We run mobility training for blind and partially sighted people, and we build our own field equipment. I'd like a hexacopter that flies a few metres ahead of the walker, looks at the path with a depth camera and turns what it sees into sound cues. We need ten a year. A trainer always holds the transmitter, and we only go out in dry, calm weather, up to 35 °C. Our technicians have to be able to build it and swap any unit with hand tools.

Some things are already chosen. The stereo camera is 175 x 33 x 30 mm and about 170 g, with a 1/4-20 thread in its base. The software needs two computer boards, each 100 x 80 mm with holes at 86 x 58 mm, about 50 mm deep with the fan, on 5 V. Our chargers take three-cell 11.1 V packs. It also has to carry a speaker pod or other extra of up to 0.6 kg, 70 x 40 mm and 100 mm deep, with four M3 screws at 60 x 16 mm, and the pod should stay 50 mm off the ground.

For the van rack, keep it within 900 mm across the turning rotors and 450 mm high. I want 3.0 kg at most at take-off, pod included, and eight minutes in the air without the pod. We set the camera's aim before take-off, anywhere from the horizon to 50 degrees down. It must hold that aim through 2 g bumps, never reach a rotor, and keep 70 mm off flat ground. People will shove it against the end of its travel, so allow 25 N there. Landings are firm: take 2 g with everything on board.

# The design

**What the brief comes down to**

- Lift: 3.0 kg weighs 29 N, so each of six rotors holds 4.9 N in a hover and needs a margin above that.
- Landing: 2 g with everything on board, possibly on the skids' front ends.
- Camera: about 0.17 kg far forward, held still at 2 g.
- Ten craft a year means 60 arms. That is too short a run for moulds, so own parts suit printing, routing, bending and turning.

**1. Rotors as large as the rack and the motor allow**

Six arms at 60 degrees put neighbouring motors as far apart as they stand from the centre. I use 10-inch propellers with motors at 277 mm. The motors lean 5 degrees inward, which leaves about 20 mm between tips and a span near 800 mm.

- With the same gap, 12-inch propellers need hubs at 325 mm: 2 x 325 + 305 = 955 mm, too wide.
- 11-inch propellers would fit at about 880 mm, but at equal speed their torque rises by 1.1⁵ = 1.6, from 0.11 to 0.18 N m, above the motor's peak of 0.15 N m.
- 9-inch propellers need about 11% more hover power.

Bought 2212 outrunners of 920 rpm/V should give about 7.7 N each, 46 N together, at 7,100 rpm. Three have right-hand and three left-hand studs, so running tightens every propeller nut.

**2. Arms that do not twist with the rotor**

Full speed is 7,100 / 60 = 118 Hz and a hover is about 90 Hz, so the arm's twisting frequency must lie above both. An open ASA truss is light but soft in twist. I bond a 6 x 5 mm stainless tube, 142 mm long, along its spine. The tube alone gives 75 GPa x 66 mm⁴ / 142 mm = 35 N m/rad. With the softer printed ends beyond it I estimate 30 N m/rad and 165 Hz for the whole arm, or 135 Hz with the blades across it, still to be tested.

The arm's top is one plane, so it prints on that face without support. It rises 5 degrees, so a separate printed wedge levels the root under the upper plate. The motor screws clamp aluminium sleeves, so warm plastic carries no preload.

**3. Two plates, one of which is the wiring**

The arm roots sit between two plates 20 mm apart. At full thrust each root loads the plates with 7.7 N x 180 mm / 20 mm = 70 N in their plane, which 1.6 mm sheet carries easily. The lower plate is a heavy-copper FR4 board that distributes the battery current, which saves a harness with six branches. The upper plate is routed phenolic laminate.

**4. Computers on edge, so that the pod has room**

Each computer with its fan is 47 mm deep. Stacked flat under the battery, whose underside is 195 mm up, two take 94 mm. A 100 mm pod below them would end 1 mm above the ground. So the boards hang on edge, outside two bent 2 mm aluminium hangers. A printed beam spans the 88 mm between the hangers and holds the pod's four inserts 178 mm above the ground.

The battery tray, hangers, radio and camera boom form one unit on two 10 mm carbon rails. The rails pass through rubber grommets in four printed hangers. The outer rail clamps stand against the grommets and stop the tray sliding either way.

**5. A camera that is aimed by hand and stays there**

A fixed bracket cannot cover the range of aim. A motorised gimbal adds mass and wiring for a setting made once before take-off. I use a boom, a 20 mm link and a clamp, with two friction hinges.

- Needed: at 2 g with everything stretched forward, (0.167 kg x 0.118 m + 0.06 kg x 0.08 m) x 19.6 = 0.48 N m.
- Given: disc springs press each link with 420 N. On the fibre washer beside the link, at 3.8 mm mean radius and an assumed friction of 0.28, that gives 420 x 0.0038 x 0.28 = 0.45 N m. On the other side steel slips on steel at the springs' inner edges, which adds only about 420 x 0.0021 x 0.15 = 0.13 N m.
- Creep: five spring pairs in series give 0.75 mm of travel. If the plastic creeps 0.13 mm, about 0.5 N m remains in all, hardly more than is needed.

The forks' flanks are the stops. The boom's front stop meets the link up to 10 mm from the pin, so a 25 N shove at the camera puts 25 x 117 / 10 = 293 N on it. The clamp's rear stop reaches only 7 mm from its own pin and takes more, 25 x 98 / 7 = 350 N. The camera is gripped between rubber pads and secured by its tripod thread.

**6. Landing gear from straight tubes**

Two 16 mm carbon legs splay 18 degrees to a track of 290 mm. They stand on 10 mm skids, with a brace between them. At 2 g and 3.36 kg (see the verdicts) each leg takes 33 N. At a skid's front end that is 33 N x 127 mm = 4.2 N m on the leg socket, about 8 MPa in its 20.5/16 mm ring. The fittings are PETG, whose printed layers bond better than ASA's. ASA is kept for parts that motors or sun warm under steady load.

**7. Power and leads**

A 5.2 Ah three-cell pack feeds 90 A plugs, a current sensor and the lower plate on 10 AWG leads. Full throttle draws about 72 A. The fixed half of each of these plugs is tied to a hanger, so unplugging does not pull on the leads behind it. Each speed controller draws at most 14.5 A, through a 15 A plug under its arm; soldered to the lower plate, it could not be swapped with hand tools. A regulator board gives each computer 5.1 V. The satellite receiver with its compass stands on posts, more than 100 mm above the power board. The camera and network leads are tied under the boom, so the slack for the hinges cannot reach a rotor.

**How each family is made**

- Arms, wedges, camera mount: printed ASA.
- Leg and rail fittings, payload beam, satellite platform: printed PETG.
- Lower plate, regulator board: FR4 circuit boards.
- Upper plate, tray, damper plate: routed laminate.
- Computer hangers: laser-cut and bent aluminium.
- Thumb screw and skid caps: turned.
- Pads: laser-cut from self-adhesive sheet.
- Bought: motors, propellers, speed controllers, electronics, battery, tubes, dampers, grommets, fasteners.

**Assembly and service**

1. Fit each arm with tube, wedge, motor and speed controller; the inserts and motor sleeves come pressed in.
2. Screw the leg sockets and then the arms to the lower plate, and join the controllers' plugs.
3. Build the upper deck with autopilot and mast, and screw it down.
4. Build the tray with boom, rails, hangers, beam and computers, and hang it with eight screws.
5. Clamp in the legs and fit the brace.
6. Hang the link and camera clamp, set the hinge springs and tie the leads.
7. Slide in the battery, strap it and fit the propellers last.

For service the tray comes off with the same eight screws, because every lead between it and the frame has a plug.

**Verdicts**

- Span 900 mm: met with the present bare rotors, about 800 mm; to be checked with guards and new propellers.
- Height 450 mm: met, 389 mm.
- Take-off mass 3.0 kg with pod: **missed**. I planned on 2.4 kg without the pod. Counting printed parts as solid, the tally is nearer 2.76 kg, so 3.36 kg with it. Own parts and leads must shed 0.36 kg plus whatever the changes below add; if a count part by part shows they cannot, would the buyer take a lighter pod, and a shorter flight without it?
- Eight minutes without pod: **missed** at that mass. At 2.4 kg, 57.7 Wh x 0.8 / 330 W = 0.14 h, just over eight minutes. At 2.76 kg the power rises by about 23%, which leaves about seven. Eight need 2.4 kg again and, with guards and new motors, at most 57.7 Wh x 0.8 x 60 / 8 = 346 W.
- 0.6 kg pod: carried, but thrust is only 46 / 33.0 = 1.4 times the weight. That suits calm air only; to be tested. Multirotors usually have about 2, so at the 3.0 kg limit stronger motors and propellers must give 2 x 29.4 = 59 N, with their full speed well below the arms' twisting frequency, which heavier motors lower; their span, mass and current have to be worked out. With 10-inch propellers each motor would draw about 11.4 x (59 / 46)^1.5 = 16.6 A at full throttle, or 99 A together: too much for the controllers' 15 A plugs and for the 90 A plugs and sensor, which must then be larger too.
- Pod 50 mm off the ground: met, 78 mm.
- Aim from the horizon to 50 degrees down: met, to 60 degrees.
- Aim held at 2 g: to be tested, since the hinges' friction has almost no margin. Before that, each needs a second fibre washer, between the link and a steel washer keyed to the fork, so that the springs' edges no longer slip.
- Camera clear of rotors: met with the present ones, about 35 mm with both hinges fully forward; its room under the guards is still to be checked.
- Camera 70 mm off the ground: met, at least 84 mm at any setting.
- 25 N at the stops, 2 g landing, 35 °C: to be tested, after the stress that 350 N puts in the clamp's head has been worked out.
- Sound cues: loudness over the rotors to be tested. The computers work the cues out, but the craft has no speaker of its own, so they need the speaker pod. A 150 mm USB lead, to be packed with the craft but not in the model yet, joins the left computer's lower USB socket to a USB socket, which the pod must have in its front; even loose at one end it cannot reach a rotor, as the nearest blade is about 170 mm away. Computer and camera take 2.5 A of their 3 A supply, which leaves 0.5 A x 5 V = 2.5 W for the speaker; one that draws more needs its own cells.
- Chosen camera, computers and three-cell pack, and the pod's size and screw holes: met, all fit. The clamp takes the 30 mm camera and its 1/4-20 thread, the standoffs match the 86 x 58 mm holes, the pack is a three-cell one, and the 70 mm pod hangs between walls 88 mm apart on inserts at 60 x 16 mm.
- Ten a year: met, no part needs a mould.
- Hand tools only: met, since every unit is swapped on screws, straps, ties, plugs and double-sided tape, which peels off. A speed controller's signal contact comes out of the shared servo plug with a pin. Work that needs a soldering iron or a press is ordered with the parts: suppliers solder the leads with their plugs to the speed controllers, the power module, the regulator board and the lower plate, and press in the computer hangers' standoffs, the power module's nuts and the printed parts' inserts and motor sleeves.

Dangers to remove:

- The rotors have no guards, so the trainer must keep people clear. Walkers cannot see the blades, so guards must enclose all six rotors within the rack's 900 mm; their mass and drag have to be worked out.
- The motor supply has no fuse, since one that opened would stop every rotor. Only pulling a plug isolates the battery. A short across the main leads stops them too and can start a fire, so the pack's plus lead needs a fuse that opens on such a short but never at the motors' peak, 90 A with the present ones. Its rating waits for the new motors, and its holder needs a place clear of the camera, which swings to within 10 mm of the battery's leads.

Trade-offs I accept:

- The arms bend at about 36 and 60 Hz, and the rotors pass through both while running up. Their idle speed must be set clear of both, and the shaking on the way through is still to be tested.
- Without the pod the centre of mass lies about 8 mm forward. Sliding the battery back 40 mm recovers 0.37 x 40 / 2.76 = 5.4 mm of it.

**Not yet safe beside a walker**

The model that follows still lacks the guards, the pack's fuse, the stronger motors and propellers, the hinges' added washers, the pod's USB lead and the savings in mass. Its release waits for all of them and for the open tests.

design.py (build123d, millimetres) builds the pieces and their assembly, and ends with product, the parts list, where each made piece names the folder of its shop programs. Its other words: bodies: what moves as one, the first standing still; joins: how the copies of a body hold; joints: a tree, each at 0 in the pose drawn; stops: copies that meet at the end of a range; cables: drawn only; order: each copy with the way it comes from, and how far; show: about six seconds of the product at work; carries: the load of its use; yearly: how many are made in a year; spec: the ratings, loads, sizes and flows of such a product; drives: what moves each axis; tools: tool points with their payload; balances: it walks, flies, swims or balances. Part 1 of 3:

FILE: design.py
"""Assistive hexacopter with a stereo depth camera. The camera looks along -y."""
from math import cos, radians, sin, tan

from build123d import *

# Arms and fittings are moulded in kits; at ten a year they are printed

# Centre plates
ROOT_Z, ROOT_H, PLATE_T = 256, 20, 1.6
LOWER_Z, UPPER_Z = ROOT_Z - PLATE_T, ROOT_Z + ROOT_H
DECK_Z = UPPER_Z + PLATE_T
ARM_ANGLES = range(0, 360, 60)
LOWER_TAB, LOWER_WAIST = (108, 21), 86
UPPER_TAB, UPPER_WAIST = (104, 19), 78
POST_HOLES, FLANGE_HOLES = [(97, 14), (97, -14)], [(68, 7), (68, -7)]
ESC_PAD_R, ESC_PAD_Y = 44, 6
BATTERY_PADS, FEED_PADS = [(-58, 32), (-50, 50)], [(4, -22), (-4, -22)]  # plus, minus
LOWER_PORT_D, BATTERY_PAD_HOLE, LEAD_HOLE = 24, 3.5, 1.7
SIGNAL_SLOT = (0, 63, 28, 9)
UPPER_SLOT_R, UPPER_SLOT, UPPER_PORT_D = 58, (22, 6), 24

# Arm
MOTOR_R, RISE, KINK_X = 277, 5, 138
PAD_Z = ROOT_H + (MOTOR_R - KINK_X) * tan(radians(RISE))
PAD_D, PAD_T, PAD_WEB, PAD_RECESS_D, PAD_BORE = 45, 6, 4, 27, 8.5
ARM_PLAN = [(62, 12), (86, 19), (104, 19), (124, 14.5), (150, 12.5), (186, 12.5), (236, 10.5), (250, 12), (263, 16)]
BELLY, ESC_X, BELLY_Z = 6.5, 166, 13
POST_X, FLANGE_Z, ARCH_W = (90, 104), 14, 19
RAIL_WALL, SPINE_HALF, TRUSS_X, TRUSS_PITCH, TRUSS_RIB = 2.2, 4.4, 124, 8, 1.8
ROOT_WINDOW, LEAD_WINDOW = (88, 28, 13), (-19, 6, 8)  # middle, length, width
# The open truss is soft in twist, so a steel tube is bonded along its spine: 30 N m/rad together. With motor and propeller the arm then
# twists at 165 Hz (135 at least, blades across it) and bends at 36 and 60 Hz, clear of the rotor's 90 Hz in a hover and 118 at full speed.
ARM_TUBE_D, ARM_TUBE_BORE, ARM_TUBE_L, ARM_TUBE_X, ARM_TUBE_DEPTH = 6, 5, 142, 110, 4.4
KEEL_X, KEEL_DEPTH, GLUE_HOLE_D, GLUE_HOLES = (186, 253), 8.8, 2, (18, 76, 134)
# The arm's top is one plane, which lies on the print bed; a bonded wedge levels it under the upper plate
ARM_START, WEDGE_END, WEDGE_PEGS, PEG_D, PEG_L = POST_X[0] - 6, 122, [(113, 10), (113, -10)], 3, 2.5
POST_INSERT_Z = 16.2
MOTOR_HOLES = [(8, 45), (9.5, 135), (8, 225), (9.5, 315)]  # 2212 motor face: M3 pairs at 16 and 19
LIMITER_D, LIMITER_BORE = 4.5, 3.2  # the motor screws clamp metal sleeves, not the warm plastic
ESC_SIZE, BULLET_Z, TIE_W, TIE_T = (52, 24, 7), -3.2, 3.6, 1

# Motor, a bought 2212 outrunner with its bell balanced by its maker; heights from the pad
BELL_D, BASE_D, BASE_H = 27.9, 27.5, 4.5
TUBE_D, TUBE_SHOULDER_D, TUBE_TOP, TUBE_BORE = 11, 13, 19, 7.6
BEARING_BORE, BEARING_D, BEARING_W, BEARING_Z = 4, 9, 4, (0.5, 15)  # 684ZZ ball bearings
BEARING_SEAT_D = BEARING_D - 0.01
VENT_X, VENT_W, VENT_H, VENT_R = (7.5, 11.5), 7, 2.8, 1.7
STACK_D, STACK_Z, STACK_H, TEETH, POLES = 22, 6, 12, 12, 14
TOOTH_W, YOKE_R, SHOE_R, MAGNET_T = 1.6, 7, 10.2, 1.5
RING_Z, RING_H, RING_BORE = 5, 15, 25.9
CAP_Z, CAP_RIM, CAP_TOP, CAP_FLAT_D = RING_Z + RING_H, 21.2, 23, 24
CAP_RECESS_D, CAP_RECESS_Z, SPIGOT_D = 23, 20.6, RING_BORE - 0.06
HUB_D, HUB_TOP, GRUB_Z = 15, 27, 25.1
CAP_VENTS, CAP_VENT_R, CAP_VENT_W, CAP_VENT_ARC, CAP_NOTCH = 5, 9.6, 3.2, 34, (6, 1.5)
CAP_BORE, SHAFT_SEAT_D, SHAFT_SEAT_TOP, SHAFT_END = 8, 8.02, HUB_TOP - 0.5, -2
SHAFT_STEP_D, SHAFT_COLLAR_D, SHAFT_COLLAR_Z = 5.5, 10, TUBE_TOP + 0.5  # the nut clamps propeller and cap against this collar
GRUB_L = 3
CLIP_GROOVE_D, CLIP_T = 3.2, 0.6  # groove for an E-clip DIN 6799
PROP_SEAT_D, PROP_SEAT_H = 7.9, 4  # seat for a propeller with an 8 mm bore
STUD_D, STUD_TOP, STUD_RELIEF = 6, 40.5, (4.6, 1.6)
PROP_HUB_D, PROP_HUB_H = 13, 6.5
# Blade sections: radius, leading edge (y, z), trailing edge (y, z), thickness
BLADE = [(4, (3.5, 4.5), (-3.5, 1.8), 3.6), (14, (5, 4.8), (-6, 0), 3), (26, (7.5, 4.6), (-10.5, -2), 2.4), (42, (9.5, 4.4), (-14.5, -4.4), 2),
         (62, (10, 4.2), (-16, -3.4), 1.7), (85, (9.5, 4.4), (-14.5, -0.8), 1.4), (105, (8.5, 4.8), (-11, 1.4), 1.1),
         (119, (6, 5), (-7.5, 3), 0.9), (126.9, (-2, 4.8), (-5, 4.4), 0.5)]
NUT_AF, NUT_HEX_H, NUT_H, NUT_THREAD, NUT_DRILL = 10, 3.5, 14, 8.5, 10.2
NUT_DOME_R, NUT_TIP_R = 4.9, 2.8
BLADE_ANGLES = [176, 173, 35, 93, 127, 123]

# Landing gear, lengths along the leg from the skid's axis
TRACK, SPLAY = 290, 18
LEG_D, LEG_L, LEG_START = 16, 240, 12.5
TUBE10_D, SKID_L, BRACE_L, TUBE_WALL, LEAD_IN = 10, 250, 220, 1, 0.5
SLEEVE_D, SLEEVE_L, SLEEVE_RIBS, SLEEVE_GROOVE = 19, 92, 6, (15.5, 2)
SLEEVE_BORE, SLEEVE_EDGE = 9.5, 1.5  # foam sleeves as sold for 10 mm skids
SKID_CAP_D, SKID_CAP_L, SKID_CAP_EDGE = 13, 14, 2
SKID_CAP_BORE, SKID_CAP_DEPTH = TUBE10_D + 0.15, 12
CLAMP_D, SLIT = 20.5, 1.2
TEE_TOP, TEE_L, TEE_SKID_D, TEE_GRIP = 27, 40, 14.5, 4.5
TEE_HOLES = [(12, 22), (-12, 22), (0, 8.8)]
COLLAR_H, EYE_IN, EYE_S, EYE_R, TONGUE_T, LUG_T = 20, 15.5, 32, 4.5, 3, 3.5
COLLAR_GAP = TONGUE_T + 1  # room for the collar to close on the leg
BRACE_END_D, BRACE_END_X, BRACE_SOCKET = 13.5, (7, 21), 10.5
SOCKET_S, SOCKET_PINCH, SOCKET_FLANGE = 234, (13.5, 239), (32, 34, 5)
SKID_Z = SLEEVE_D / 2
SOCKET_X = TRACK / 2 - (LOWER_Z - SKID_Z) * tan(radians(SPLAY))
SOCKET_HOLES = [(x, y) for x in (-10.5, 13.5) for y in (-13, 13)]
EYE_X = TRACK / 2 - EYE_S * sin(radians(SPLAY)) - EYE_IN * cos(radians(SPLAY))
EYE_Z = SKID_Z + EYE_S * cos(radians(SPLAY)) - EYE_IN * sin(radians(SPLAY))

# Rails and payload
RAIL_X, RAIL_Z, RAIL_FRONT = 30, 242, -112
HANGER_Y, HANGER_T, HANGER_D, GROMMET_D, GROMMET_L = 99, 6, 19, 14, 11
HANGER_HOLES = (-7, -16)
CLAMP_T, CLAMP_R, CLAMP_LUG, CLAMP_SCREW_X, CLAMP_NUT_Z = 10, 7.5, 5.5, 38.5, -3
# The outer clamps stand against the grommets and cannot pass the hangers: they locate the payload along its rails, both ways.
END_CLAMP_Y = HANGER_Y - (GROMMET_L + CLAMP_T) / 2
CLAMP_YS = (-END_CLAMP_Y, -30, END_CLAMP_Y)  # the first pair carries the boom, the others also hold the computer hangers
TRAY_Z, TRAY_T = 225, 2
TRAY_TOP = TRAY_Z + TRAY_T
TRAY_END = END_CLAMP_Y + 6
TRAY_PLAN = [(43, -TRAY_END), (43, TRAY_END), (24, TRAY_END), (19, 112)]
TRAY_WINDOWS = [(0, -27, 20, 26), (0, 25, 20, 26), (0, 84, 16, 34)]
BATTERY, BATTERY_Y = (47, 138, 26), 14
# The battery can slide 40 back under its straps to trim the centre of mass; its pad stands 2.6 proud of the screw heads.
BATTERY_PAD, BATTERY_PAD_Y, PAD_RELIEF_D = (46, 162, 4), 27, 6
STRAP_YS, STRAP_W, STRAP_T, STRAP_SLOT = (0, 51), 20, 1.2, 3
REGULATOR, REGULATOR_Y, SPACER_D, SPACER_BORE, SPACER_H = (40, 84), -1, 6, 2.9, 4
REGULATOR_IN, REGULATOR_OUT = [(4, 0), (-4, 0)], [(2.5, 38), (-2.5, 38)]  # plus, minus
REGULATOR_JACK_OUT = [(8, 38), (-8, 38)]  # plus, minus
REGULATOR_HOLES = [(x, y) for x in (-16, 16) for y in (-38, 38)]
# Plugs of 60 A would not bear the motors' peak, and a loose one would hang in the camera's way: both are XT90 and tied down
POWER_PLUG, POLE_PITCH, POWER_LEAD_D = (21, 10.5, 42), 11, 5.5  # a mated XT90 pair; 10 AWG silicone lead
MAIN_PLUG_AT, BATTERY_PLUG_AT = (87, 192, 25), (-20, 174, 130)  # y, z and turn about x
PLUG_TIE_AT, PLUG_NOTCH, TONGUE_W, TONGUE_END = -11, 0.8, 23, 6  # each plug's fixed half is tied on a tongue of its hanger
MODULE, MODULE_Y, MODULE_Z, MODULE_HOLES = (8, 34, 24), 50, 208, [(-12, 8), (4, -8)]
LEAD_TIE_Y, LEAD_TIE_DEPTH, THIN_LEAD_D, TIE_SLOT = 79, 6, 1.8, (4.4, 2)
RAIL_TIE_YS, JACK_TIE_Y = (112, 24), 14
BEAM_Y, BEAM_Z, BEAM_W, BEAM_H, BEAM_WALL, BEAM_END = 26, 178, 26, 9, 2, 8
BEAM_SCREW_YS, PAYLOAD_HOLES, PAYLOAD_KG = (-8, 8), (2 * RAIL_X, 16), 0.6  # four M3 threads take the payload, as far apart as the rails
RADIO, RADIO_Y, ANTENNA_X, ANTENNA_SWING = (30, 57, 12), 90, -8, 36
SHEET_T, BEND_R, SHEET_X, SHEET_Y = 2, 2, (33, 46), (CLAMP_YS[1] - 6, TRAY_END)
STRIP_Z, STRUT_W, STRUT_ROOT_Y, GUSSET_H, CLINCH_D, CLINCH_L = 208, 12, -4, 10, 4.2, 6
STRUT_WINDOW = [(36.5, 172), (55.5, 172), (55.5, 128)]
COMPUTER_Z, COMPUTER_FRONT = 172, -21  # the fans stand 9 behind the legs
COMPUTER_X = SHEET_X[1] - SHEET_T + CLINCH_L
COMPUTER, COMPUTER_HOLE_X, COMPUTER_HOLE_Y = (100, 80), 43, (18.5, 76.5)  # Jetson Nano holes, 86 x 58
USB_X, NETWORK_X, DISPLAY_X, MICRO_X = (10.5, -7), 29.5, -26, 44
PIN_PITCH, PIN_W, PIN_TOP, PIN_BASE = 2.54, 0.8, 8, 2.5  # 2.54 mm pin headers
PIN_HEADER, FAN_HEADER, JUMPER_HEADER = (47, 47.5), (26, 26), (-36, 19)
# The serial plug covers pins 1 to 10 (6 ground, 8 and 10 the UART). Pin 7 is clipped and its way in the plug is blanked: it seats in one place only.
SERIAL_ROWS, SERIAL_Y, KEY_PIN = 5, PIN_HEADER[1] + 7.5 * PIN_PITCH, (-PIN_PITCH / 2, -PIN_PITCH)
SERIAL_PLUG_H = 14
JACK_AT, JACK_D, JACK_PIN_D, JACK_DEPTH = (-42, 0, 8), 5.5, 2.1, 9  # barrel jack 5.5 x 2.1, centre plus
JACK_BODY, JACK_BOOT = (9, 12), (5.5, 15)
PLUG_GRIP = 0.04  # a plug spreads the springs of its socket
SINK_AT, SINK_TOP, FAN, FAN_H, FAN_HOLES = (-4, 58), 27, 40, 20, 32  # 40 mm fan, holes 32
FAN_BORE, FAN_RIM, FAN_RECESS = 38, 0.7, 2

# Autopilot deck
DAMPERS, DAMPER_H, DAMPER_NECK = [(x, y) for x in (-16, 16) for y in (-22, 22)], 10, 6
DAMPER_PLATE, FOAM_PAD, FOAM_PAD_AT = (44, 90, 2), (14, 14, 2), (12, 36)
CARRIER, CUBE, CUBE_SINK = (44, 94, 18), (38, 38, 22), 9
CARRIER_SCREW_Y, CARRIER_SCREW_Z, CARRIER_SCREW = 38, 7, (3.6, 0.6)
CARRIER_WALL, HEADER, HEADER_Z, SERVO_PLUG = 1.5, (38, 8, 9.6), 8, (15.2, 12, 7.6)  # 2.54 mm servo header, six columns of three
SERVO_KEY = (1.5, 2)  # a rib on the plug's upper corner runs in a groove of the header
PORT, PORTS = (10.5, 4.5, 4), [(x, y) for x in (-13, 0, 13) for y in (-41, -34, -27, 27, 34)]  # JST GH sockets
USED_PORTS = {"satellites": (-13, -27), "supply": (-13, 34), "telemetry": (13, 34), "computer": (0, 34), "receiver": (13, -34),
              "switch": (-13, -41), "buzzer": (13, 27)}
CARRIER_Z = DECK_Z + DAMPER_H + DAMPER_PLATE[2] + FOAM_PAD[2]
MAST_X, STANDOFF_AF, STANDOFF_STUD, STANDOFF_RELIEF = 33.5, 5, 6, (2.3, 1.1)
LONG_STANDOFF_L, STANDOFF_L = 35, 20
STANDOFF_THREAD, STANDOFF_DRILL = 7, 8.5
PLATFORM_Z, PLATFORM_T, PLATFORM_D, PLATFORM_RIB = DECK_Z + LONG_STANDOFF_L + 3 * STANDOFF_L, 3, 38, (1.6, 3.6)
PLATFORM_PORT_D, PLATFORM_BOSS_D = 12, 17  # the satellite lead goes through with its plug on

# Camera mount
HINGE_Y, HINGE_Z, LINK_L, LINK_R, LINK_W, LINK_LEAN, PITCH = -176, 227, 20, 5.5, 10, 20, 22
MOUNT_W, FORK_GAP = 36, 11
# Each hinge screw presses the link on a fibre washer through five nested pairs of disc springs in series: 420 N over 0.75 of travel.
DISC_T, DISC_DISH, DISC_PAIRS = 0.4, 0.05, 5
DISC_PAIR_H = 2 * DISC_T + DISC_DISH
FRICTION_T, PIN_SEAT, PIN_TRAP, PIN_FLOOR = (FORK_GAP - LINK_W) / 2, 8, (7.3, 6.1), 15.8
BOOM_Y, BOOM_Z, BLOCK_Y, BLOCK_Z, BLOCK_EDGE = (-11, 122), (-3, 11), 15, -11, 8
BOOM_PANEL_X, BOOM_POCKET, BOOM_POCKET_AT = MOUNT_W / 2 + 0.8, (13, 56), (8, 49)
# A tie through the boom's left wall holds the camera's lead and the network lead under it, out of the rotors and off the ground.
BOOM_TIE_Y, BOOM_TIE_BAR, CAMERA_LEAD_D, NETWORK_LEAD_D = 72, 4, 4, 4.5
BOOM_WALL_X = BOOM_POCKET_AT[0] + BOOM_POCKET[0] / 2
BOOM_WALL = BOOM_PANEL_X - BOOM_WALL_X
BOOM_HOLES = [(x, y - HINGE_Y) for x in (-11, 11) for y in (CLAMP_YS[0], -60)]
# The forks' flanks are the stops; the link rests on its rear one. With both hinges fully forward the camera stays 35 under the front blades;
# with both fully back it looks 60 degrees down, and stays 10 clear of the battery's leads and all else.
# The boom's nose and the spine's head reach well past their pins, so that the front stops are stout enough for a hand.
LINK_RAISE, FORK_FRONT, FORK_BACK = 80, 20, 80
SEAM_W, SEAM_DEPTH, SPINE_SEAM_Y, SLOT_RIM_W, PANEL_RIM = 0.8, 0.3, 3, 12, 1.6
SPINE_T, HEAD_Y, HEAD_Z, HEAD_ARCH = 8, -11, (-15, 6.5), (30, -11.5)
CAMERA, CAMERA_Z, BASELINE, LENS_D = (175, 33, 30), -97, 120, 20
JAW_L, JAW_T, JAW_PAD = 29, 7, (28, 20, 1)
TRIPOD_Y = -15  # 1/4-20 tripod thread of the camera
JAW_Z = CAMERA_Z + CAMERA[2] / 2 + JAW_PAD[2]
FOOT_Z = CAMERA_Z - CAMERA[2] / 2 - JAW_PAD[2]
SLIDER_W, SLIDER_T, WEB_Y, KNOB_Z, JAW_TRAVEL = 20, 2.6, 4.4, -55, 30
SLIDER_TOP, SLIDER_PLAY, DOVETAIL, JAW_DROP = KNOB_Z + 9, 0.4, 1.8, 29.5  # the jaw goes in JAW_DROP low, before the camera
NUT_SLOT, NUT_GATE_Z = (7.4, 2.6), -16.5  # T-slot for a thin nut M4, and where the nut goes in
KNOB_D, KNOB_H, KNOB_STUD, KNOB_RELIEF = 16, 4.5, 9, (3, 1.3)
KNOB_GROOVES, KNOB_GROOVE_R, KNOB_GROOVE = [(-5.5, 30), (-3.5, 52), (-1.5, 68), (0.5, 72), (2.5, 62), (4.5, 38)], 9, (1, 0.4)

M3_WASHER, M4_WASHER = (3.2, 7, 0.5), (4.3, 9, 0.8)  # ISO 7089
FLOOR = (Align.CENTER, Align.CENTER, Align.MIN)
ROOF = (Align.CENTER, Align.CENTER, Align.MAX)
FLIP, TO_X, TO_FRONT, TO_REAR = Rot(180, 0, 0), Rot(0, 90, 0), Rot(90, 0, 0), Rot(-90, 0, 0)


def polar(r, angle):
    return r * cos(radians(angle)), r * sin(radians(angle))


def spun(point, angle):
    return tuple(Vector(point).rotate(Axis.Z, angle))[:2]


def both_sides(half):
    """A closed outline from its half on +y."""
    return half + [(x, -y) for x, y in reversed(half)]


def outline(points, plane=Plane.XY, radius=0):
    with BuildSketch(plane) as sketch:
        Polygon(*points, align=None)
        if radius:
            fillet(sketch.vertices(), radius)
    return sketch.sketch


def section(points):
    """Half section of a round piece about z, as (radius, height)."""
    return outline(points, Plane.XZ)


def rounded(plane, width, height, radius, at=(0, 0)):
    with BuildSketch(plane) as sketch, Locations(at):
        RectangleRounded(width, height, radius)
    return sketch.sketch


def hexagon(plane, across_flats, at=(0, 0), rotation=0):
    with BuildSketch(plane) as sketch, Locations(at):
        RegularPolygon(across_flats / 2, 6, major_radius=False, rotation=rotation)
    return sketch.sketch


def teardrop(plane, d, angle):
    """A lying hole that prints without support: its roof, toward angle, has flanks of 45 degrees."""
    side, roof = 0.35 * d, d / 2 + 0.2
    with BuildSketch(plane) as sketch:
        Circle(d / 2)
        Polygon(*both_sides([(side, side), (roof, 2 * side - roof)]), align=None, rotation=angle)
    return sketch.sketch


def nut_trap(plane, across_flats, way):
    """A slot that a nut slides into from the side toward the angle way."""
    with BuildSketch(plane) as sketch:
        RegularPolygon(across_flats / 2, 6, major_radius=False, rotation=way)
        Rectangle(14, across_flats, rotation=way, align=(Align.MIN, Align.CENTER))
    return sketch.sketch


def mouth(d):
    """The lead-in of a bore that runs down from z = 0."""
    with BuildPart() as cone:
        Cone(d / 2, d / 2 + LEAD_IN, LEAD_IN, align=ROOF)
    return cone.part


def across_y(y):
    """The plane at y with x and z as its axes; it extrudes toward -y."""
    return Plane.XZ.offset(-y)


# ---------------------------------------------------------------- standard parts
def make_ring(bore, d, length):
    with BuildPart() as ring:
        Cylinder(d / 2, length, align=FLOOR)
        if bore:
            Hole(bore / 2)
    return ring.part


def make_tube(d, length):
    with BuildPart() as tube:
        Cylinder(d / 2, length, align=FLOOR)
        chamfer(tube.edges().filter_by(GeomType.CIRCLE), 0.3)
        Hole(d / 2 - TUBE_WALL)
    return tube.part


def make_cap_screw(d, length):
    head, key = {2.5: (4.5, 2), 3: (5.5, 2.5), 4: (7, 3)}[d]
    with BuildPart() as screw:
        revolve(section([(0, -length), (0.38 * d, -length), (d / 2, 0.12 * d - length), (d / 2, 0), (head / 2, 0),
                         (head / 2, 0.9 * d), (0.45 * head, d), (0, d)]))
        extrude(hexagon(Plane.XY.offset(d), key), -0.55 * d, mode=Mode.SUBTRACT)
    return screw.part


def make_button_screw(d, length):
    head, high, key = {2.5: (4.7, 1.4, 1.5), 3: (5.7, 1.65, 2)}[d]
    with BuildPart() as screw:
        revolve(section([(0, -length), (0.38 * d, -length), (d / 2, 0.12 * d - length), (d / 2, 0), (head / 2, 0), (head / 2, 0.15 * high),
                         (0.4 * head, 0.6 * high), (0.23 * head, high), (0, high)]))
        extrude(hexagon(Plane.XY.offset(high), key), -0.6 * high, mode=Mode.SUBTRACT)
    return screw.part


def make_set_screw():
    with BuildPart() as screw:
        revolve(section([(0, -GRUB_L), (0.95, -GRUB_L), (1.25, 0.3 - GRUB_L), (1.25, 0), (0, 0)]))
        extrude(hexagon(Plane.XY, 1.3), -1.2, mode=Mode.SUBTRACT)
    return screw.part


def make_nut(d):
    flats, height, overall = {2.5: (5, 2, 2.75), 3: (5.5, 2.4, 4), 4: (7, 3.2, 5)}[d]
    with BuildPart() as nut:
        extrude(hexagon(Plane.XY, flats), height)
        revolve(section([(0, height), (0.47 * flats, height), (0.4 * flats, overall), (0, overall)]))
        Hole(d / 2)
    return nut.part


def make_thin_nut():
    with BuildPart() as nut:
        extrude(hexagon(Plane.XY, 7), 2)
        Hole(4 / 2)
    return nut.part


def make_insert(d):
    with BuildPart() as brass:
        Cylinder((d + 1) / 2, 4, align=ROOF)
        Hole(d / 2)
    return brass.part


def make_clip():
    with BuildPart() as clip:
        with BuildSketch():
            Circle(3.5)
            Circle(CLIP_GROOVE_D / 2, mode=Mode.SUBTRACT)
            Polygon((0, -1.35), (4, -1.6), (4, 1.6), (0, 1.35), align=None, mode=Mode.SUBTRACT)
        extrude(amount=CLIP_T)
    return clip.part


def make_disc_spring():
    """DIN 2093 A 8, pressed through three quarters of its 0.2 of travel."""
    with BuildPart() as spring:
        revolve(section([(4, 0), (2.1, DISC_DISH), (2.1, DISC_DISH + DISC_T), (4, DISC_T)]))
    return spring.part


def make_tripod_screw():
    with BuildPart() as screw:
        revolve(section([(0, -9.5), (3.175, -9.5), (3.175, 0), (5.5, 0), (5.5, 2.8), (0, 2.8)]))
        extrude(hexagon(Plane.XY.offset(2.8), 4), -2, mode=Mode.SUBTRACT)
    return screw.part


# ---------------------------------------------------------------- centre plates
def star(tab, waist, straight=()):
    """Six tabs joined by scallops; the gaps named in straight are bridged."""
    with BuildSketch() as sketch:
        with BuildLine():
            for a in ARM_ANGLES:
                start, corner, end = spun((tab[0], -tab[1]), a), spun(tab, a), spun((tab[0], -tab[1]), a + 60)
                Line(start, corner)
                if a + 30 in straight:
                    Line(corner, end)
                else:
                    ThreePointArc(corner, polar(waist, a + 30), end)
        make_face()
        fillet(sketch.vertices(), 4)
    return sketch.sketch


def lower_plate_holes():
    """(x, y, diameter) of each screw hole."""
    return ([(*spun(p, a), 2.8) for a in ARM_ANGLES for p in POST_HOLES]
            + [(*spun((SOCKET_X + x, y), a), 3.3) for a in (0, 180) for x, y in SOCKET_HOLES]
            + [(s * (RAIL_X + x), y, 2.8) for s in (-1, 1) for y in (-HANGER_Y, HANGER_Y) for x in HANGER_HOLES])


def esc_pads(angle):
    return [spun((ESC_PAD_R, s * ESC_PAD_Y), angle) for s in (1, -1)]


def make_lower_plate():
    with BuildPart() as plate:
        extrude(star(LOWER_TAB, LOWER_WAIST, straight=(90, 270)), PLATE_T)
        Hole(LOWER_PORT_D / 2)
        for x, y, d in lower_plate_holes():
            with Locations((x, y)):
                Hole(d / 2)
        with Locations(*BATTERY_PADS):
            Hole(BATTERY_PAD_HOLE / 2)
        with Locations(*FEED_PADS, *[p for a in ARM_ANGLES for p in esc_pads(a)]):
            Hole(LEAD_HOLE / 2)
    return plate.part


def make_upper_plate():
    with BuildPart() as plate:
        extrude(star(UPPER_TAB, UPPER_WAIST), PLATE_T)
        with BuildSketch():
            with Locations(SIGNAL_SLOT[:2]):
                SlotOverall(*SIGNAL_SLOT[2:])
            with Locations(*[Pos(*polar(UPPER_SLOT_R, a)) * Rot(0, 0, a) for a in (30, 150, 210, 270, 330)]):
                SlotOverall(*UPPER_SLOT, rotation=90)
            Circle(UPPER_PORT_D / 2)
            with PolarLocations(ROOT_WINDOW[0] - 4, len(ARM_ANGLES)):
                RectangleRounded(ROOT_WINDOW[1] - 8, ROOT_WINDOW[2], 3)
        extrude(amount=PLATE_T, mode=Mode.SUBTRACT)
        with Locations(*[spun(p, a) for a in ARM_ANGLES for p in POST_HOLES + FLANGE_HOLES]):
            Hole(2.9 / 2)
        with Locations(*DAMPERS):
            Hole(DAMPER_NECK / 2)
        with Locations((-MAST_X, 0), (MAST_X, 0)):
            Hole(3.4 / 2)
    return plate.part


# ---------------------------------------------------------------- arm
PAD = Pos(MOTOR_R, 0, PAD_Z) * Rot(0, -RISE, 0)
ESC_SEAT = Pos(ESC_X, 0, BELLY_Z) * Rot(0, -BELLY, 0)


def arm_top(x):
    return ROOT_H + (x - KINK_X) * tan(radians(RISE))


def arm_belly(x):
    return BELLY_Z + (x - ESC_X) * tan(radians(BELLY))


TUBE_SEAT = Pos(ARM_TUBE_X, 0, arm_top(ARM_TUBE_X) - ARM_TUBE_DEPTH) * Rot(0, 90 - RISE, 0)


def truss_windows():
    """Two zigzag rows of triangles between the spine and the side rails."""
    def inside_rail(x):
        (x0, w0), (x1, w1) = next((a, b) for a, b in zip(ARM_PLAN, ARM_PLAN[1:]) if a[0] <= x <= b[0])
        return w0 + (w1 - w0) * (x - x0) / (x1 - x0) - RAIL_WALL

    half = TRUSS_PITCH - TRUSS_RIB
    with BuildSketch() as sketch:
        for k in range(15):
            x = TRUSS_X + (k + 0.5) * TRUSS_PITCH
            if k % 2:
                Polygon((x - half, SPINE_HALF), (x + half, SPINE_HALF), (x, inside_rail(x)), align=None)
            else:
                Polygon((x, SPINE_HALF), (x + half, inside_rail(x + half)), (x - half, inside_rail(x - half)), align=None)
        chamfer(sketch.vertices(), 1)
        mirror(about=Plane.XZ)
    return sketch.sketch


def make_truss():
    """The arm up to its motor pad, standing on its posts."""
    end, arch = ARM_PLAN[-1][0], ARM_TUBE_X - 2
    with BuildPart() as truss:
        with BuildSketch(Plane.XZ):
            with BuildLine():
                Polyline((120, arm_belly(120)), (end - 4, arm_belly(end - 4)), (end, arm_top(end) - PAD_T + 0.5), (end, arm_top(end)),
                         (ARM_START, arm_top(ARM_START)), (ARM_START, FLANGE_Z), (POST_X[0], FLANGE_Z - 6), (POST_X[0], 0), (POST_X[1], 0))
                RadiusArc((POST_X[1], 0), (120, arm_belly(120)), 26)
            make_face()
        extrude(amount=ARM_PLAN[1][1], both=True)
        extrude(outline(both_sides(ARM_PLAN), radius=5), 40, dir=(0, 0, 1), mode=Mode.INTERSECT)
        # Arch between the posts for the controller's leads
        extrude(outline([(ARM_START, 0), (128, 0), (128, arm_belly(128)), (arch, 8.4), (arch, FLANGE_Z), (ARM_START, FLANGE_Z)], Plane.XZ),
                ARCH_W / 2, both=True, mode=Mode.SUBTRACT)
        # A keel covers the tube where the arm grows thin
        keel = [(x, arm_top(x) - KEEL_DEPTH) for x in KEEL_X] + [(x, arm_top(x) - ARM_TUBE_DEPTH) for x in (KEEL_X[1] + 2, KEEL_X[0])]
        extrude(outline(keel, Plane.XZ), SPINE_HALF, both=True)
        extrude(truss_windows(), 40, dir=(0, 0, 1), mode=Mode.SUBTRACT)
        extrude(rounded(Plane.XY, *ROOT_WINDOW[1:], 3, (ROOT_WINDOW[0], 0)), 40, mode=Mode.SUBTRACT)
        # Bore for the tube, with a lead-in at the arch; acrylic adhesive goes in through three holes in the belly
        extrude(teardrop(Plane(TUBE_SEAT).offset(ARM_TUBE_L), ARM_TUBE_D + 0.3, 0), -ARM_TUBE_L - 12, mode=Mode.SUBTRACT)
        with Locations(TUBE_SEAT * Pos(0, 0, -1.2)):
            Cone(ARM_TUBE_D / 2 + 0.6, ARM_TUBE_D / 2 + 0.1, 1.2, align=ROOF, mode=Mode.SUBTRACT)
        with Locations(*[TUBE_SEAT * Pos(0, 0, z) * TO_X for z in GLUE_HOLES]):
            Cylinder(GLUE_HOLE_D / 2, KEEL_DEPTH, align=FLOOR, mode=Mode.SUBTRACT)
        with Locations(*POST_HOLES):
            Hole(3.5 / 2)
        with Locations(*[(x, y, arm_top(x) - PEG_L - 0.5) for x, y in WEDGE_PEGS]):
            Cylinder((PEG_D + 0.4) / 2, 2 * PEG_L, align=FLOOR, mode=Mode.SUBTRACT)
    return truss.part


def make_arm():
    """The motor stands at the origin, on the arm's top."""
    with BuildPart() as arm:
        Cylinder(PAD_D / 2, PAD_T, align=ROOF)
        fillet(arm.edges().filter_by(GeomType.CIRCLE).sort_by(Axis.Z)[0], 1.5)
        chamfer(arm.edges().filter_by(GeomType.CIRCLE).sort_by(Axis.Z)[-1], 0.8)
        add(PAD.inverse() * make_truss())
        with BuildSketch():
            Circle(PAD_BORE / 2)
            with Locations(*[polar(*p) for p in MOTOR_HOLES]):
                Circle(LIMITER_D / 2)
            for a in (0, 90, 270):
                SlotArc(Edge.make_circle(17.2, start_angle=a - 25, end_angle=a + 25), 3.4)
            with Locations((LEAD_WINDOW[0], 0)):
                RectangleRounded(*LEAD_WINDOW[1:], 2)
        extrude(amount=-2 * PAD_T, mode=Mode.SUBTRACT)
        with Locations((0, 0, -PAD_WEB)):
            Cylinder(PAD_RECESS_D / 2, PAD_T, align=ROOF, mode=Mode.SUBTRACT)
    return arm.part


def make_root_wedge():
    start, shoulder = ARM_PLAN[0][0], ARM_START - 0.3
    side = [(start, FLANGE_Z), (shoulder, FLANGE_Z), (shoulder, arm_top(shoulder)), (WEDGE_END, arm_top(WEDGE_END)),
            (WEDGE_END, ROOT_H - 0.8), (WEDGE_END - 0.8, ROOT_H), (start, ROOT_H)]
    with BuildPart() as wedge:
        extrude(outline(side, Plane.XZ), ARM_PLAN[1][1], both=True)
        extrude(outline(both_sides(ARM_PLAN), radius=5), 40, dir=(0, 0, 1), mode=Mode.INTERSECT)
        extrude(rounded(Plane.XY, *ROOT_WINDOW[1:], 3, (ROOT_WINDOW[0], 0)), 40, mode=Mode.SUBTRACT)
        with Locations(*[(x, y, arm_top(x) - PEG_L) for x, y in WEDGE_PEGS]):
            Cylinder(PEG_D / 2, PEG_L + 1, align=FLOOR)
        with Locations(*FLANGE_HOLES):
            Hole(3.5 / 2)
        with Locations(*POST_HOLES):
            Hole(3.1 / 2)  # ISO 273 coarse, as the pegs locate the wedge
    return wedge.part


def make_controller():
    length, width, height = ESC_SIZE
    with BuildPart() as esc:
        Box(length, width, height, align=ROOF)
        chamfer(esc.edges().filter_by(Axis.Y).group_by(Axis.Z)[0], 2)
        fillet(esc.edges().filter_by(Axis.Z), 2)
        with BuildSketch(Plane.YZ.offset(length / 2 - 1)), Locations(*[(y, BULLET_Z) for y in (-6, 0, 6)]):
            Circle(2.4)  # sleeved 3.5 mm bullet connectors
        extrude(amount=20)
    return esc.part


def make_tie():
    high = (arm_top(ESC_X) - BELLY_Z) * cos(radians(BELLY)) + 0.05
    width, height, middle = 2 * ARM_PLAN[4][1], high + ESC_SIZE[2], (0, (high - ESC_SIZE[2]) / 2)
    with BuildPart() as tie:
        extrude(rounded(Plane.YZ, width + 2 * TIE_T, height + 2 * TIE_T, 1.1, middle), TIE_W / 2, both=True)
        extrude(rounded(Plane.YZ, width, height, 0.1, middle), TIE_W / 2, both=True, mode=Mode.SUBTRACT)
        with Locations((0, 6, -ESC_SIZE[2] - TIE_T)):
            Box(5.5, 6, 3.5, align=ROOF)
    return tie.part


def rail_leads(count):
    """Where thin leads lie side by side on a rail, toward +x from its axis."""
    return [polar((TUBE10_D + THIN_LEAD_D) / 2, 18 * (k - (count - 1) / 2)) for k in range(count)]


def make_rail_tie(leads):
    """A tie round a rail and the thin leads that lie on it."""
    with BuildPart() as tie:
        with BuildSketch() as bundle:
            Circle(TUBE10_D / 2)
            with Locations(*rail_leads(leads)):
                Circle(THIN_LEAD_D / 2)
            make_hull()
        with BuildSketch():
            offset(bundle.sketch, TIE_T)
        extrude(amount=TIE_W / 2, both=True)
        with Locations((0, -TUBE10_D / 2 - TIE_T / 2)):
            Box(6, 4, 4.5, align=(Align.CENTER, Align.MAX, Align.CENTER))
        extrude(bundle.sketch, TIE_W, both=True, mode=Mode.SUBTRACT)
    return tie.part


def make_wall_tie(width, depth):
    """A tie round a hanger's wall, which lies under y = 0, and what lies on it."""
    height, middle = depth + SHEET_T, (0, (depth - SHEET_T) / 2)
    with BuildPart() as tie:
        extrude(rounded(Plane.XY, width + 2 * TIE_T, height + 2 * TIE_T, 1.1, middle), TIE_W / 2, both=True)
        extrude(rounded(Plane.XY, width, height, 0.1, middle), TIE_W / 2, both=True, mode=Mode.SUBTRACT)
        with Locations((0, depth + TIE_T)):
            Box(6, 3.5, 4.5, align=(Align.CENTER, Align.MIN, Align.CENTER))
    return tie.part


# ---------------------------------------------------------------- motor and propeller
def make_motor_base():
    seat, low, high = BEARING_SEAT_D / 2, BEARING_Z[0] + BEARING_W, BEARING_Z[1]
    with BuildPart() as base:
        revolve(section([(seat + 0.3, 0), (BASE_D / 2, 0), (BASE_D / 2, BASE_H), (TUBE_SHOULDER_D / 2, BASE_H),
                         (TUBE_SHOULDER_D / 2, STACK_Z), (TUBE_D / 2, STACK_Z), (TUBE_D / 2, TUBE_TOP - 0.3), (TUBE_D / 2 - 0.3, TUBE_TOP),
                         (seat + 0.3, TUBE_TOP), (seat, TUBE_TOP - 0.3), (seat, high), (TUBE_BORE / 2, high), (TUBE_BORE / 2, low),
                         (seat, low), (seat, 0.3)]))
        with BuildSketch(), PolarLocations(sum(VENT_X) / 2, 4):
            RectangleRounded(VENT_X[1] - VENT_X[0], VENT_W, VENT_R)
        extrude(amount=BASE_H, mode=Mode.SUBTRACT)
        with BuildSketch(), PolarLocations(sum(VENT_X) / 2, 4):
            Rectangle(BASE_D / 4, VENT_W, align=(Align.MIN, Align.CENTER))
        extrude(amount=VENT_H, mode=Mode.SUBTRACT)
        with Locations(*[polar(*p) for p in MOTOR_HOLES]):
            Cylinder(3 / 2, BASE_H, align=FLOOR, mode=Mode.SUBTRACT)
    return base.part


def make_stator():
    with BuildPart() as stack:
        with BuildSketch():
            Circle(STACK_D / 2)
            Circle(SHOE_R, mode=Mode.SUBTRACT)
            with PolarLocations(SHOE_R, TEETH, 180 / TEETH):
                Rectangle(3, 1.4, mode=Mode.SUBTRACT)
            Circle(YOKE_R)
            with PolarLocations((YOKE_R + SHOE_R) / 2, TEETH):
                Rectangle(SHOE_R - YOKE_R + 0.6, TOOTH_W)
            Circle((TUBE_D + 0.04) / 2, mode=Mode.SUBTRACT)
        extrude(amount=STACK_H)
    return stack.part


def make_winding():
    with BuildPart() as coils:
        with Locations((0, 0, STACK_H / 2)), PolarLocations(8.5, TEETH):
            Box(2.9, 3.6, STACK_H + 2.6)
            Box(2.9, TOOTH_W, STACK_H, mode=Mode.SUBTRACT)
        revolve(section([(7.4, -1.1), (8.4, -1.1), (8.4, -0.3), (7.4, -0.3)]))
    return coils.part


def make_magnet():
    outer = RING_BORE / 2 - 0.03
    with BuildPart() as magnet:
        revolve(section([(outer - MAGNET_T, 0), (outer, 0), (outer, STACK_H), (outer - MAGNET_T, STACK_H)]), revolution_arc=21)
    return magnet.part


def make_rotor_ring():
    return make_ring(RING_BORE, BELL_D, RING_H)


def make_bell_cap():
    low = STACK_Z + STACK_H
    with BuildPart() as cap:
        revolve(section([(CAP_BORE / 2, CAP_RECESS_Z + 0.3), (CAP_BORE / 2 + 0.3, CAP_RECESS_Z), (CAP_RECESS_D / 2, CAP_RECESS_Z),
                         (CAP_RECESS_D / 2, low), (SPIGOT_D / 2 - 0.3, low), (SPIGOT_D / 2, low + 0.3),
                         (SPIGOT_D / 2, CAP_Z), (BELL_D / 2, CAP_Z), (BELL_D / 2, CAP_RIM), (CAP_FLAT_D / 2, CAP_TOP),
                         (HUB_D / 2, CAP_TOP), (HUB_D / 2, HUB_TOP), (CAP_BORE / 2, HUB_TOP)]))
        with BuildSketch(Plane.XY.offset(CAP_RECESS_Z)):
            for k in range(CAP_VENTS):
                a = (k + 0.5) * 360 / CAP_VENTS
                SlotArc(Edge.make_circle(CAP_VENT_R, start_angle=a - CAP_VENT_ARC / 2, end_angle=a + CAP_VENT_ARC / 2), CAP_VENT_W)
        extrude(amount=CAP_TOP - CAP_RECESS_Z, mode=Mode.SUBTRACT)
        with Locations((0, 0, CAP_TOP)), PolarLocations(CAP_VENT_R, CAP_VENTS, 180 / CAP_VENTS):
            Box(BELL_D / 2, *CAP_NOTCH, align=(Align.MIN, Align.CENTER, Align.MAX), mode=Mode.SUBTRACT)
        with Locations(Pos(0, 0, GRUB_Z) * Rot(0, 90, 0)):
            Cylinder(2.5 / 2, HUB_D, align=FLOOR, mode=Mode.SUBTRACT)
    return cap.part


def make_shaft():
    journal, groove, seat_top = BEARING_BORE / 2, CLIP_GROOVE_D / 2, HUB_TOP + PROP_SEAT_H
    neck, neck_top = STUD_RELIEF[0] / 2, seat_top + STUD_RELIEF[1]
    with BuildPart() as shaft:
        revolve(section([(0, SHAFT_END), (journal - 0.3, SHAFT_END), (journal, SHAFT_END + 0.3), (journal, -CLIP_T - 0.1), (groove, -CLIP_T - 0.1),
                         (groove, 0), (journal, 0), (journal, TUBE_TOP), (SHAFT_STEP_D / 2, TUBE_TOP), (SHAFT_STEP_D / 2, SHAFT_COLLAR_Z),
                         (SHAFT_COLLAR_D / 2, SHAFT_COLLAR_Z), (SHAFT_COLLAR_D / 2, CAP_RECESS_Z), (SHAFT_SEAT_D / 2, CAP_RECESS_Z),
                         (SHAFT_SEAT_D / 2, SHAFT_SEAT_TOP - 0.3), (PROP_SEAT_D / 2, SHAFT_SEAT_TOP), (PROP_SEAT_D / 2, seat_top - 0.3),
                         (PROP_SEAT_D / 2 - 0.3, seat_top), (neck, seat_top), (neck, neck_top),
                         (STUD_D / 2, neck_top), (STUD_D / 2, STUD_TOP - 0.7), (STUD_D / 2 - 0.7, STUD_TOP), (0, STUD_TOP)]))
    return shaft.part


def nut_dome():
    """The tip's arc and the flank's arc, from the axis down to the hexagon."""
    high, wider = NUT_H - NUT_TIP_R - NUT_HEX_H, NUT_DOME_R - NUT_TIP_R
    flank_r = NUT_TIP_R + (high ** 2 + wider ** 2) / (2 * wider)
    tip_centre, flank_centre = Vector(0, NUT_H - NUT_TIP_R), Vector(NUT_DOME_R - flank_r, NUT_HEX_H)
    blend = tip_centre + (tip_centre - flank_centre).normalized() * NUT_TIP_R
    tip = Edge.make_tangent_arc((0, NUT_H), (1, 0), blend)
    return [tip, Edge.make_tangent_arc(blend, tip % 1, (NUT_DOME_R, NUT_HEX_H))]


def make_prop_nut():
    with BuildPart() as nut:
        extrude(hexagon(Plane.XY, NUT_AF), NUT_HEX_H)
        with BuildSketch(Plane.XZ):
            with BuildLine():
                add(nut_dome())
                Polyline((0, NUT_H), (0, NUT_HEX_H), (NUT_DOME_R, NUT_HEX_H))
            make_face()
        revolve()
        revolve(section([(0, 0), (STUD_D / 2, 0), (STUD_D / 2, NUT_THREAD), (2.5, NUT_THREAD), (2.5, NUT_DRILL), (0, NUT_DRILL + 1.5)]), mode=Mode.SUBTRACT)
    return nut.part


def aerofoil(radius, leading, trailing, thickness, hand):
    nose, tail = Vector(hand * leading[0], leading[1]), Vector(hand * trailing[0], trailing[1])
    camber = 0.04 * (tail - nose).length
    with BuildSketch(Plane.YZ.offset(radius)) as sketch:
        with BuildLine():
            for side in (1, -1):
                Spline(nose, *[nose + (tail - nose) * t + (0, camber * 4 * t * (1 - t) + side * thickness * f)
                               for t, f in ((0.06, 0.3), (0.3, 0.5), (0.7, 0.32))], tail)
        make_face()
    return sketch.sketch


def make_propeller(hand):
    """hand 1 turns anticlockwise, seen from above."""
    with BuildPart() as propeller:
        blade = loft([aerofoil(*row, hand) for row in BLADE])
        add(blade.rotate(Axis.Z, 180))
        Cylinder(PROP_HUB_D / 2, PROP_HUB_H, align=FLOOR)
        Hole(8 / 2)
    return propeller.part


# ---------------------------------------------------------------- landing gear
def make_leg_socket():
    leg = Pos(TRACK / 2 - SOCKET_X, 0, SKID_Z - LOWER_Z) * Rot(0, -SPLAY, 0)
    pinch = leg * Pos(-SOCKET_PINCH[0], 0, SOCKET_PINCH[1]) * Rot(90, 0, 0)
    width, length, thick = SOCKET_FLANGE
    with BuildPart() as socket:
        with Locations(leg * Pos(0, 0, SOCKET_S)):
            Cylinder(CLAMP_D / 2, 30, align=FLOOR)
        split(bisect_by=Plane.XY, keep=Keep.BOTTOM)
        extrude(rounded(Plane.XY, width, length, 4, (1.5, 0)), -thick)
        with BuildSketch(Plane.YZ.offset(3)):
            Polygon((-16, -thick), (-9, -17), (9, -17), (16, -thick), align=None)
        extrude(amount=1.5, both=True)
        with BuildSketch(Plane(pinch)):
            SlotCenterPoint((2.5, 0), (0, 0), 9)
        extrude(amount=4.5, both=True)
        with Locations(leg * Pos(0, 0, LEG_START + LEG_L)):
            Cylinder(LEG_D / 2, 30, align=ROOF, mode=Mode.SUBTRACT)
        with Locations(leg * Pos(0, 0, SOCKET_S) * FLIP):
            add(mouth(LEG_D), mode=Mode.SUBTRACT)
        with Locations(leg * Pos(-12, 0, SOCKET_S + 16)):
            Box(16, SLIT, 20, align=ROOF, mode=Mode.SUBTRACT)
        with Locations(pinch):
            Cylinder(3.4 / 2, 12, mode=Mode.SUBTRACT)
        with Locations(*SOCKET_HOLES):
            Hole(4 / 2, thick)
    return socket.part


def make_tee():
    with BuildPart() as tee:
        Cylinder(CLAMP_D / 2, TEE_TOP, align=FLOOR)
        for s in (-1, 1):
            extrude(outline([(s * TEE_SKID_D / 2, 0), (s * CLAMP_D / 2, 7), (s * CLAMP_D, 7), (s * CLAMP_D, 0)], Plane.XZ), CLAMP_D, both=True, mode=Mode.SUBTRACT)
        Cylinder(TEE_SKID_D / 2, TEE_L, rotation=(90, 0, 0))
        with Locations(Plane.YZ):
            with Locations(*TEE_HOLES[:2]):
                Cylinder(4.2, 14)
            with Locations(TEE_HOLES[2]):
                Cylinder(4.2, CLAMP_D + 1)
        Box(SLIT, TEE_L, TEE_TOP, align=FLOOR, mode=Mode.SUBTRACT)
        extrude(teardrop(Plane.XZ, TUBE10_D, 270), TEE_L / 2, both=True, mode=Mode.SUBTRACT)
        with Locations((0, 0, LEG_START)):
            Cylinder(LEG_D / 2, TEE_TOP, align=FLOOR, mode=Mode.SUBTRACT)
        with Locations((0, 0, TEE_TOP)):
            add(mouth(LEG_D), mode=Mode.SUBTRACT)
        with Locations(*[end * Pos(0, 0, TEE_L / 2) for end in (TO_FRONT, TO_REAR)]):
            add(mouth(TUBE10_D), mode=Mode.SUBTRACT)
        for hole in TEE_HOLES:
            extrude(hexagon(Plane.YZ.offset(-TEE_GRIP), 5.3, hole, 30 if hole[0] else 0), -CLAMP_D, mode=Mode.SUBTRACT)
        with Locations(Plane.YZ.offset(CLAMP_D)), Locations(*TEE_HOLES):
            CounterBoreHole(2.9 / 2, 5.2 / 2, CLAMP_D - TEE_GRIP, 2 * CLAMP_D)
    return tee.part


def make_collar():
    eye = (-EYE_IN, EYE_S - TEE_TOP)
    with BuildPart() as collar:
        Cylinder(CLAMP_D / 2, COLLAR_H, align=FLOOR)
        lug = outline([(-6, 0), (-6, COLLAR_H - 2), (-EYE_IN - EYE_R, 8), (-EYE_IN - EYE_R, 0)], Plane.XZ)
        extrude(lug, COLLAR_GAP / 2 + LUG_T, both=True)
        chamfer(collar.edges().filter_by(Axis.Y).group_by(Axis.X)[0], 1.8)
        Hole(LEG_D / 2)
        with Locations(FLIP, Pos(0, 0, COLLAR_H)):
            add(mouth(LEG_D), mode=Mode.SUBTRACT)
        with Locations((-EYE_IN, 0, 0)):
            Box(EYE_IN + 4, COLLAR_GAP, COLLAR_H, align=FLOOR, mode=Mode.SUBTRACT)
        with Locations(Plane.XZ), Locations(eye):
            Hole(3.4 / 2)
    return collar.part

def make_brace_end():
    start, end = BRACE_END_X
    with BuildPart() as fitting:
        with BuildSketch(Plane.XZ):
            SlotCenterPoint((0, start / 2), (0, 0), 2 * EYE_R)
        extrude(amount=TONGUE_T / 2, both=True)
        revolve(section([(0, start), (BRACE_END_D / 2 - 1, start), (BRACE_END_D / 2, start + 1), (BRACE_END_D / 2, end), (0, end)]))
        with Locations((0, 0, end)):
            Hole((TUBE10_D + 0.3) / 2, BRACE_SOCKET + 1.6)
        chamfer(fitting.edges().filter_by(GeomType.CIRCLE).filter_by_position(Axis.Z, start + 1.5, end - 1), 1.5)
        with Locations((0, 0, end)):
            add(mouth(TUBE10_D + 0.3), mode=Mode.SUBTRACT)
        with Locations(Plane.XZ):
            Hole(3.4 / 2)
    return fitting.part


def make_sleeve():
    with BuildPart() as sleeve:
        Cylinder(SLEEVE_D / 2, SLEEVE_L, align=FLOOR)
        chamfer(sleeve.edges().filter_by(GeomType.CIRCLE), SLEEVE_EDGE)
        with Locations(*[(0, 0, k * SLEEVE_L / SLEEVE_RIBS) for k in range(1, SLEEVE_RIBS)]):
            Cylinder(SLEEVE_D, SLEEVE_GROOVE[1], mode=Mode.SUBTRACT)
        Cylinder(SLEEVE_GROOVE[0] / 2, SLEEVE_L, align=FLOOR)
        Hole(SLEEVE_BORE / 2)
    return sleeve.part


def make_skid_cap():
    with BuildPart() as cap:
        Cylinder(SKID_CAP_D / 2, SKID_CAP_L, align=FLOOR)
        fillet(cap.edges().sort_by(Axis.Z)[-1], SKID_CAP_EDGE)
        Cylinder(SKID_CAP_BORE / 2, SKID_CAP_DEPTH, align=FLOOR, mode=Mode.SUBTRACT)
        chamfer(cap.edges().group_by(Axis.Z)[0].sort_by(SortBy.RADIUS)[0], 0.4)
    return cap.part


# ---------------------------------------------------------------- rails and payload
def make_rail_hanger():
    top = LOWER_Z - RAIL_Z
    with BuildPart() as hanger:
        with BuildSketch(Plane.XZ):
            Circle(HANGER_D / 2)
            Polygon((-20, top), (-20, top - 6), (-11, top - 6), (-HANGER_D / 2, 0), (HANGER_D / 2, 0), (8, top), align=None)
            Circle(GROMMET_D / 2, mode=Mode.SUBTRACT)
        extrude(amount=HANGER_T / 2, both=True)
        with Locations((-11.5, 0, top)):
            Box(17, 8, 3.6, align=ROOF)
        with Locations(*[(x, 0, top) for x in HANGER_HOLES]):
            Hole(3.5 / 2, 5)
    return hanger.part


def make_grommet():
    lip, half, end = GROMMET_D / 2 + 0.8, HANGER_T / 2, GROMMET_L / 2
    with BuildPart() as grommet:
        revolve(section(both_sides([(TUBE10_D / 2 - 0.2, end), (lip - 0.8, end), (lip, end - 1), (lip, half), (GROMMET_D / 2, half)])))
    return grommet.part


def make_rail_clamp():
    screw, foot = CLAMP_SCREW_X - RAIL_X, TRAY_TOP - RAIL_Z
    with BuildPart() as clamp:
        with BuildSketch(Plane.XZ):
            Circle(CLAMP_R)
            Polygon((-3, foot), (screw + 4, foot), (screw + 4, CLAMP_LUG), (0, CLAMP_LUG), (-3, 0), align=None)
            Circle(TUBE10_D / 2, mode=Mode.SUBTRACT)
            Rectangle(20, SLIT, align=(Align.MIN, Align.CENTER), mode=Mode.SUBTRACT)
        extrude(amount=CLAMP_T / 2, both=True)
        with Locations(*[end * Pos(0, 0, CLAMP_T / 2) for end in (TO_FRONT, TO_REAR)]):
            add(mouth(TUBE10_D), mode=Mode.SUBTRACT)
        with Locations(Pos(screw, 0, foot) * FLIP):
            CounterBoreHole(3.4 / 2, 4 / 2, 5)
        extrude(nut_trap(Plane.XY.offset(CLAMP_NUT_Z).shift_origin((screw, 0, CLAMP_NUT_Z)), 5.7, 0), -4.3, mode=Mode.SUBTRACT)
    return clamp.part


def make_tray():
    with BuildPart() as tray:
        extrude(outline(TRAY_PLAN + [(-x, y) for x, y in reversed(TRAY_PLAN)], radius=4), TRAY_T, dir=(0, 0, 1))
        with BuildSketch():
            with Locations(*[(s * (BATTERY[0] + STRAP_SLOT) / 2, y) for s in (-1, 1) for y in STRAP_YS]):
                SlotCenterToCenter(STRAP_W + 1, STRAP_SLOT, rotation=90)
            for x, y, width, length in TRAY_WINDOWS:
                with Locations((x, y)):
                    RectangleRounded(width, length, 4)
        extrude(amount=TRAY_T, mode=Mode.SUBTRACT)
        with Locations(*[(s * CLAMP_SCREW_X, y) for s in (-1, 1) for y in CLAMP_YS], *[(x, HINGE_Y + y) for x, y in BOOM_HOLES]):
            Hole(3.4 / 2)
        with Locations(*[(x, REGULATOR_Y + y) for x, y in REGULATOR_HOLES]):
            Hole(2.9 / 2)
    return tray.part


def make_pad(size, hole=0):
    with BuildPart() as pad:
        extrude(rounded(Plane.XY, size[0], size[1], 3), size[2])
        if hole:
            Hole(hole / 2)
    return pad.part


def make_battery_pad():
    with BuildPart() as pad:
        add(make_pad(BATTERY_PAD))
        with Locations(*[(x, REGULATOR_Y + y - BATTERY_PAD_Y) for x, y in REGULATOR_HOLES]):
            Hole(PAD_RELIEF_D / 2)
    return pad.part


def make_foam_pad():
    return make_pad(FOAM_PAD)


def make_jaw_pad():
    return make_pad(JAW_PAD, 7)


def make_case(size, radius):
    with BuildPart() as case:
        Box(*size, align=FLOOR)
        fillet(case.edges(), radius)
    return case.part


def make_strap():
    height = BATTERY[2] + BATTERY_PAD[2] + TRAY_T
    with BuildPart() as strap:
        extrude(rounded(Plane.XZ, BATTERY[0] + 2 * STRAP_T, height + 2 * STRAP_T, 1.3, (0, -height / 2)), STRAP_W / 2, both=True)
        extrude(rounded(Plane.XZ, BATTERY[0], height, 0.1, (0, -height / 2)), STRAP_W / 2, both=True, mode=Mode.SUBTRACT)
    return strap.part


def make_regulator_board():
    with BuildPart() as board:
        extrude(rounded(Plane.XY, *REGULATOR, 2), PLATE_T)
        with Locations(*REGULATOR_HOLES):
            Hole(2.8 / 2)
        with Locations(*REGULATOR_IN, *REGULATOR_JACK_OUT, *[spun(p, a) for p in REGULATOR_OUT for a in (0, 180)]):
            Hole(LEAD_HOLE / 2)
    return board.part


def make_spacer():
    return make_ring(SPACER_BORE, SPACER_D, SPACER_H)


def make_radio():
    with BuildPart() as radio:
        extrude(rounded(Plane.XY, RADIO[0], RADIO[1], 2), RADIO[2])
        with Locations(Pos(ANTENNA_X, RADIO[1] / 2, RADIO[2] / 2) * Rot(-90, 0, 0)):
            Cylinder(6.35 / 2, 10, align=FLOOR)  # SMA socket, 1/4-36
    return radio.part


def make_antenna():
    knuckle = 22
    with BuildPart() as antenna:
        revolve(section([(6.35 / 2, 0), (4.5, 0), (4.5, 8), (5, 9), (5, knuckle), (0, knuckle), (0, 15), (1, 15), (1, 7), (6.35 / 2, 7)]))
        with Locations((0, 0, knuckle)):
            Sphere(5.6)
        whip = Pos(0, 0, knuckle) * Rot(3, -ANTENNA_SWING, 0)
        revolve(whip * section([(0, 0), (5.2, 0), (6.2, 20), (6.5, 90), (4, 128), (3, 176), (2, 179), (0, 180)]), Plane(whip).location.z_axis)
    return antenna.part


def standoff_holes():
    """The three standoffs of a computer, as (y, z) under the tray."""
    front, rear = (COMPUTER_FRONT + y for y in COMPUTER_HOLE_Y)
    high, low = (COMPUTER_Z + s * COMPUTER_HOLE_X - TRAY_Z for s in (1, -1))
    return [(front, high), (rear, high), (rear, low)]


def wall_holes(side):
    """(y, z, diameter) of the holes in a hanger's wall: standoffs, payload beam and, on the left, the power module's nuts."""
    return ([(y, z, CLINCH_D) for y, z in standoff_holes()]
            + [(BEAM_Y + y, BEAM_Z + BEAM_H / 2 - TRAY_Z, 3.4) for y in BEAM_SCREW_YS]
            + [(MODULE_Y + y, MODULE_Z + z - TRAY_Z, CLINCH_D) for y, z in MODULE_HOLES if side > 0])
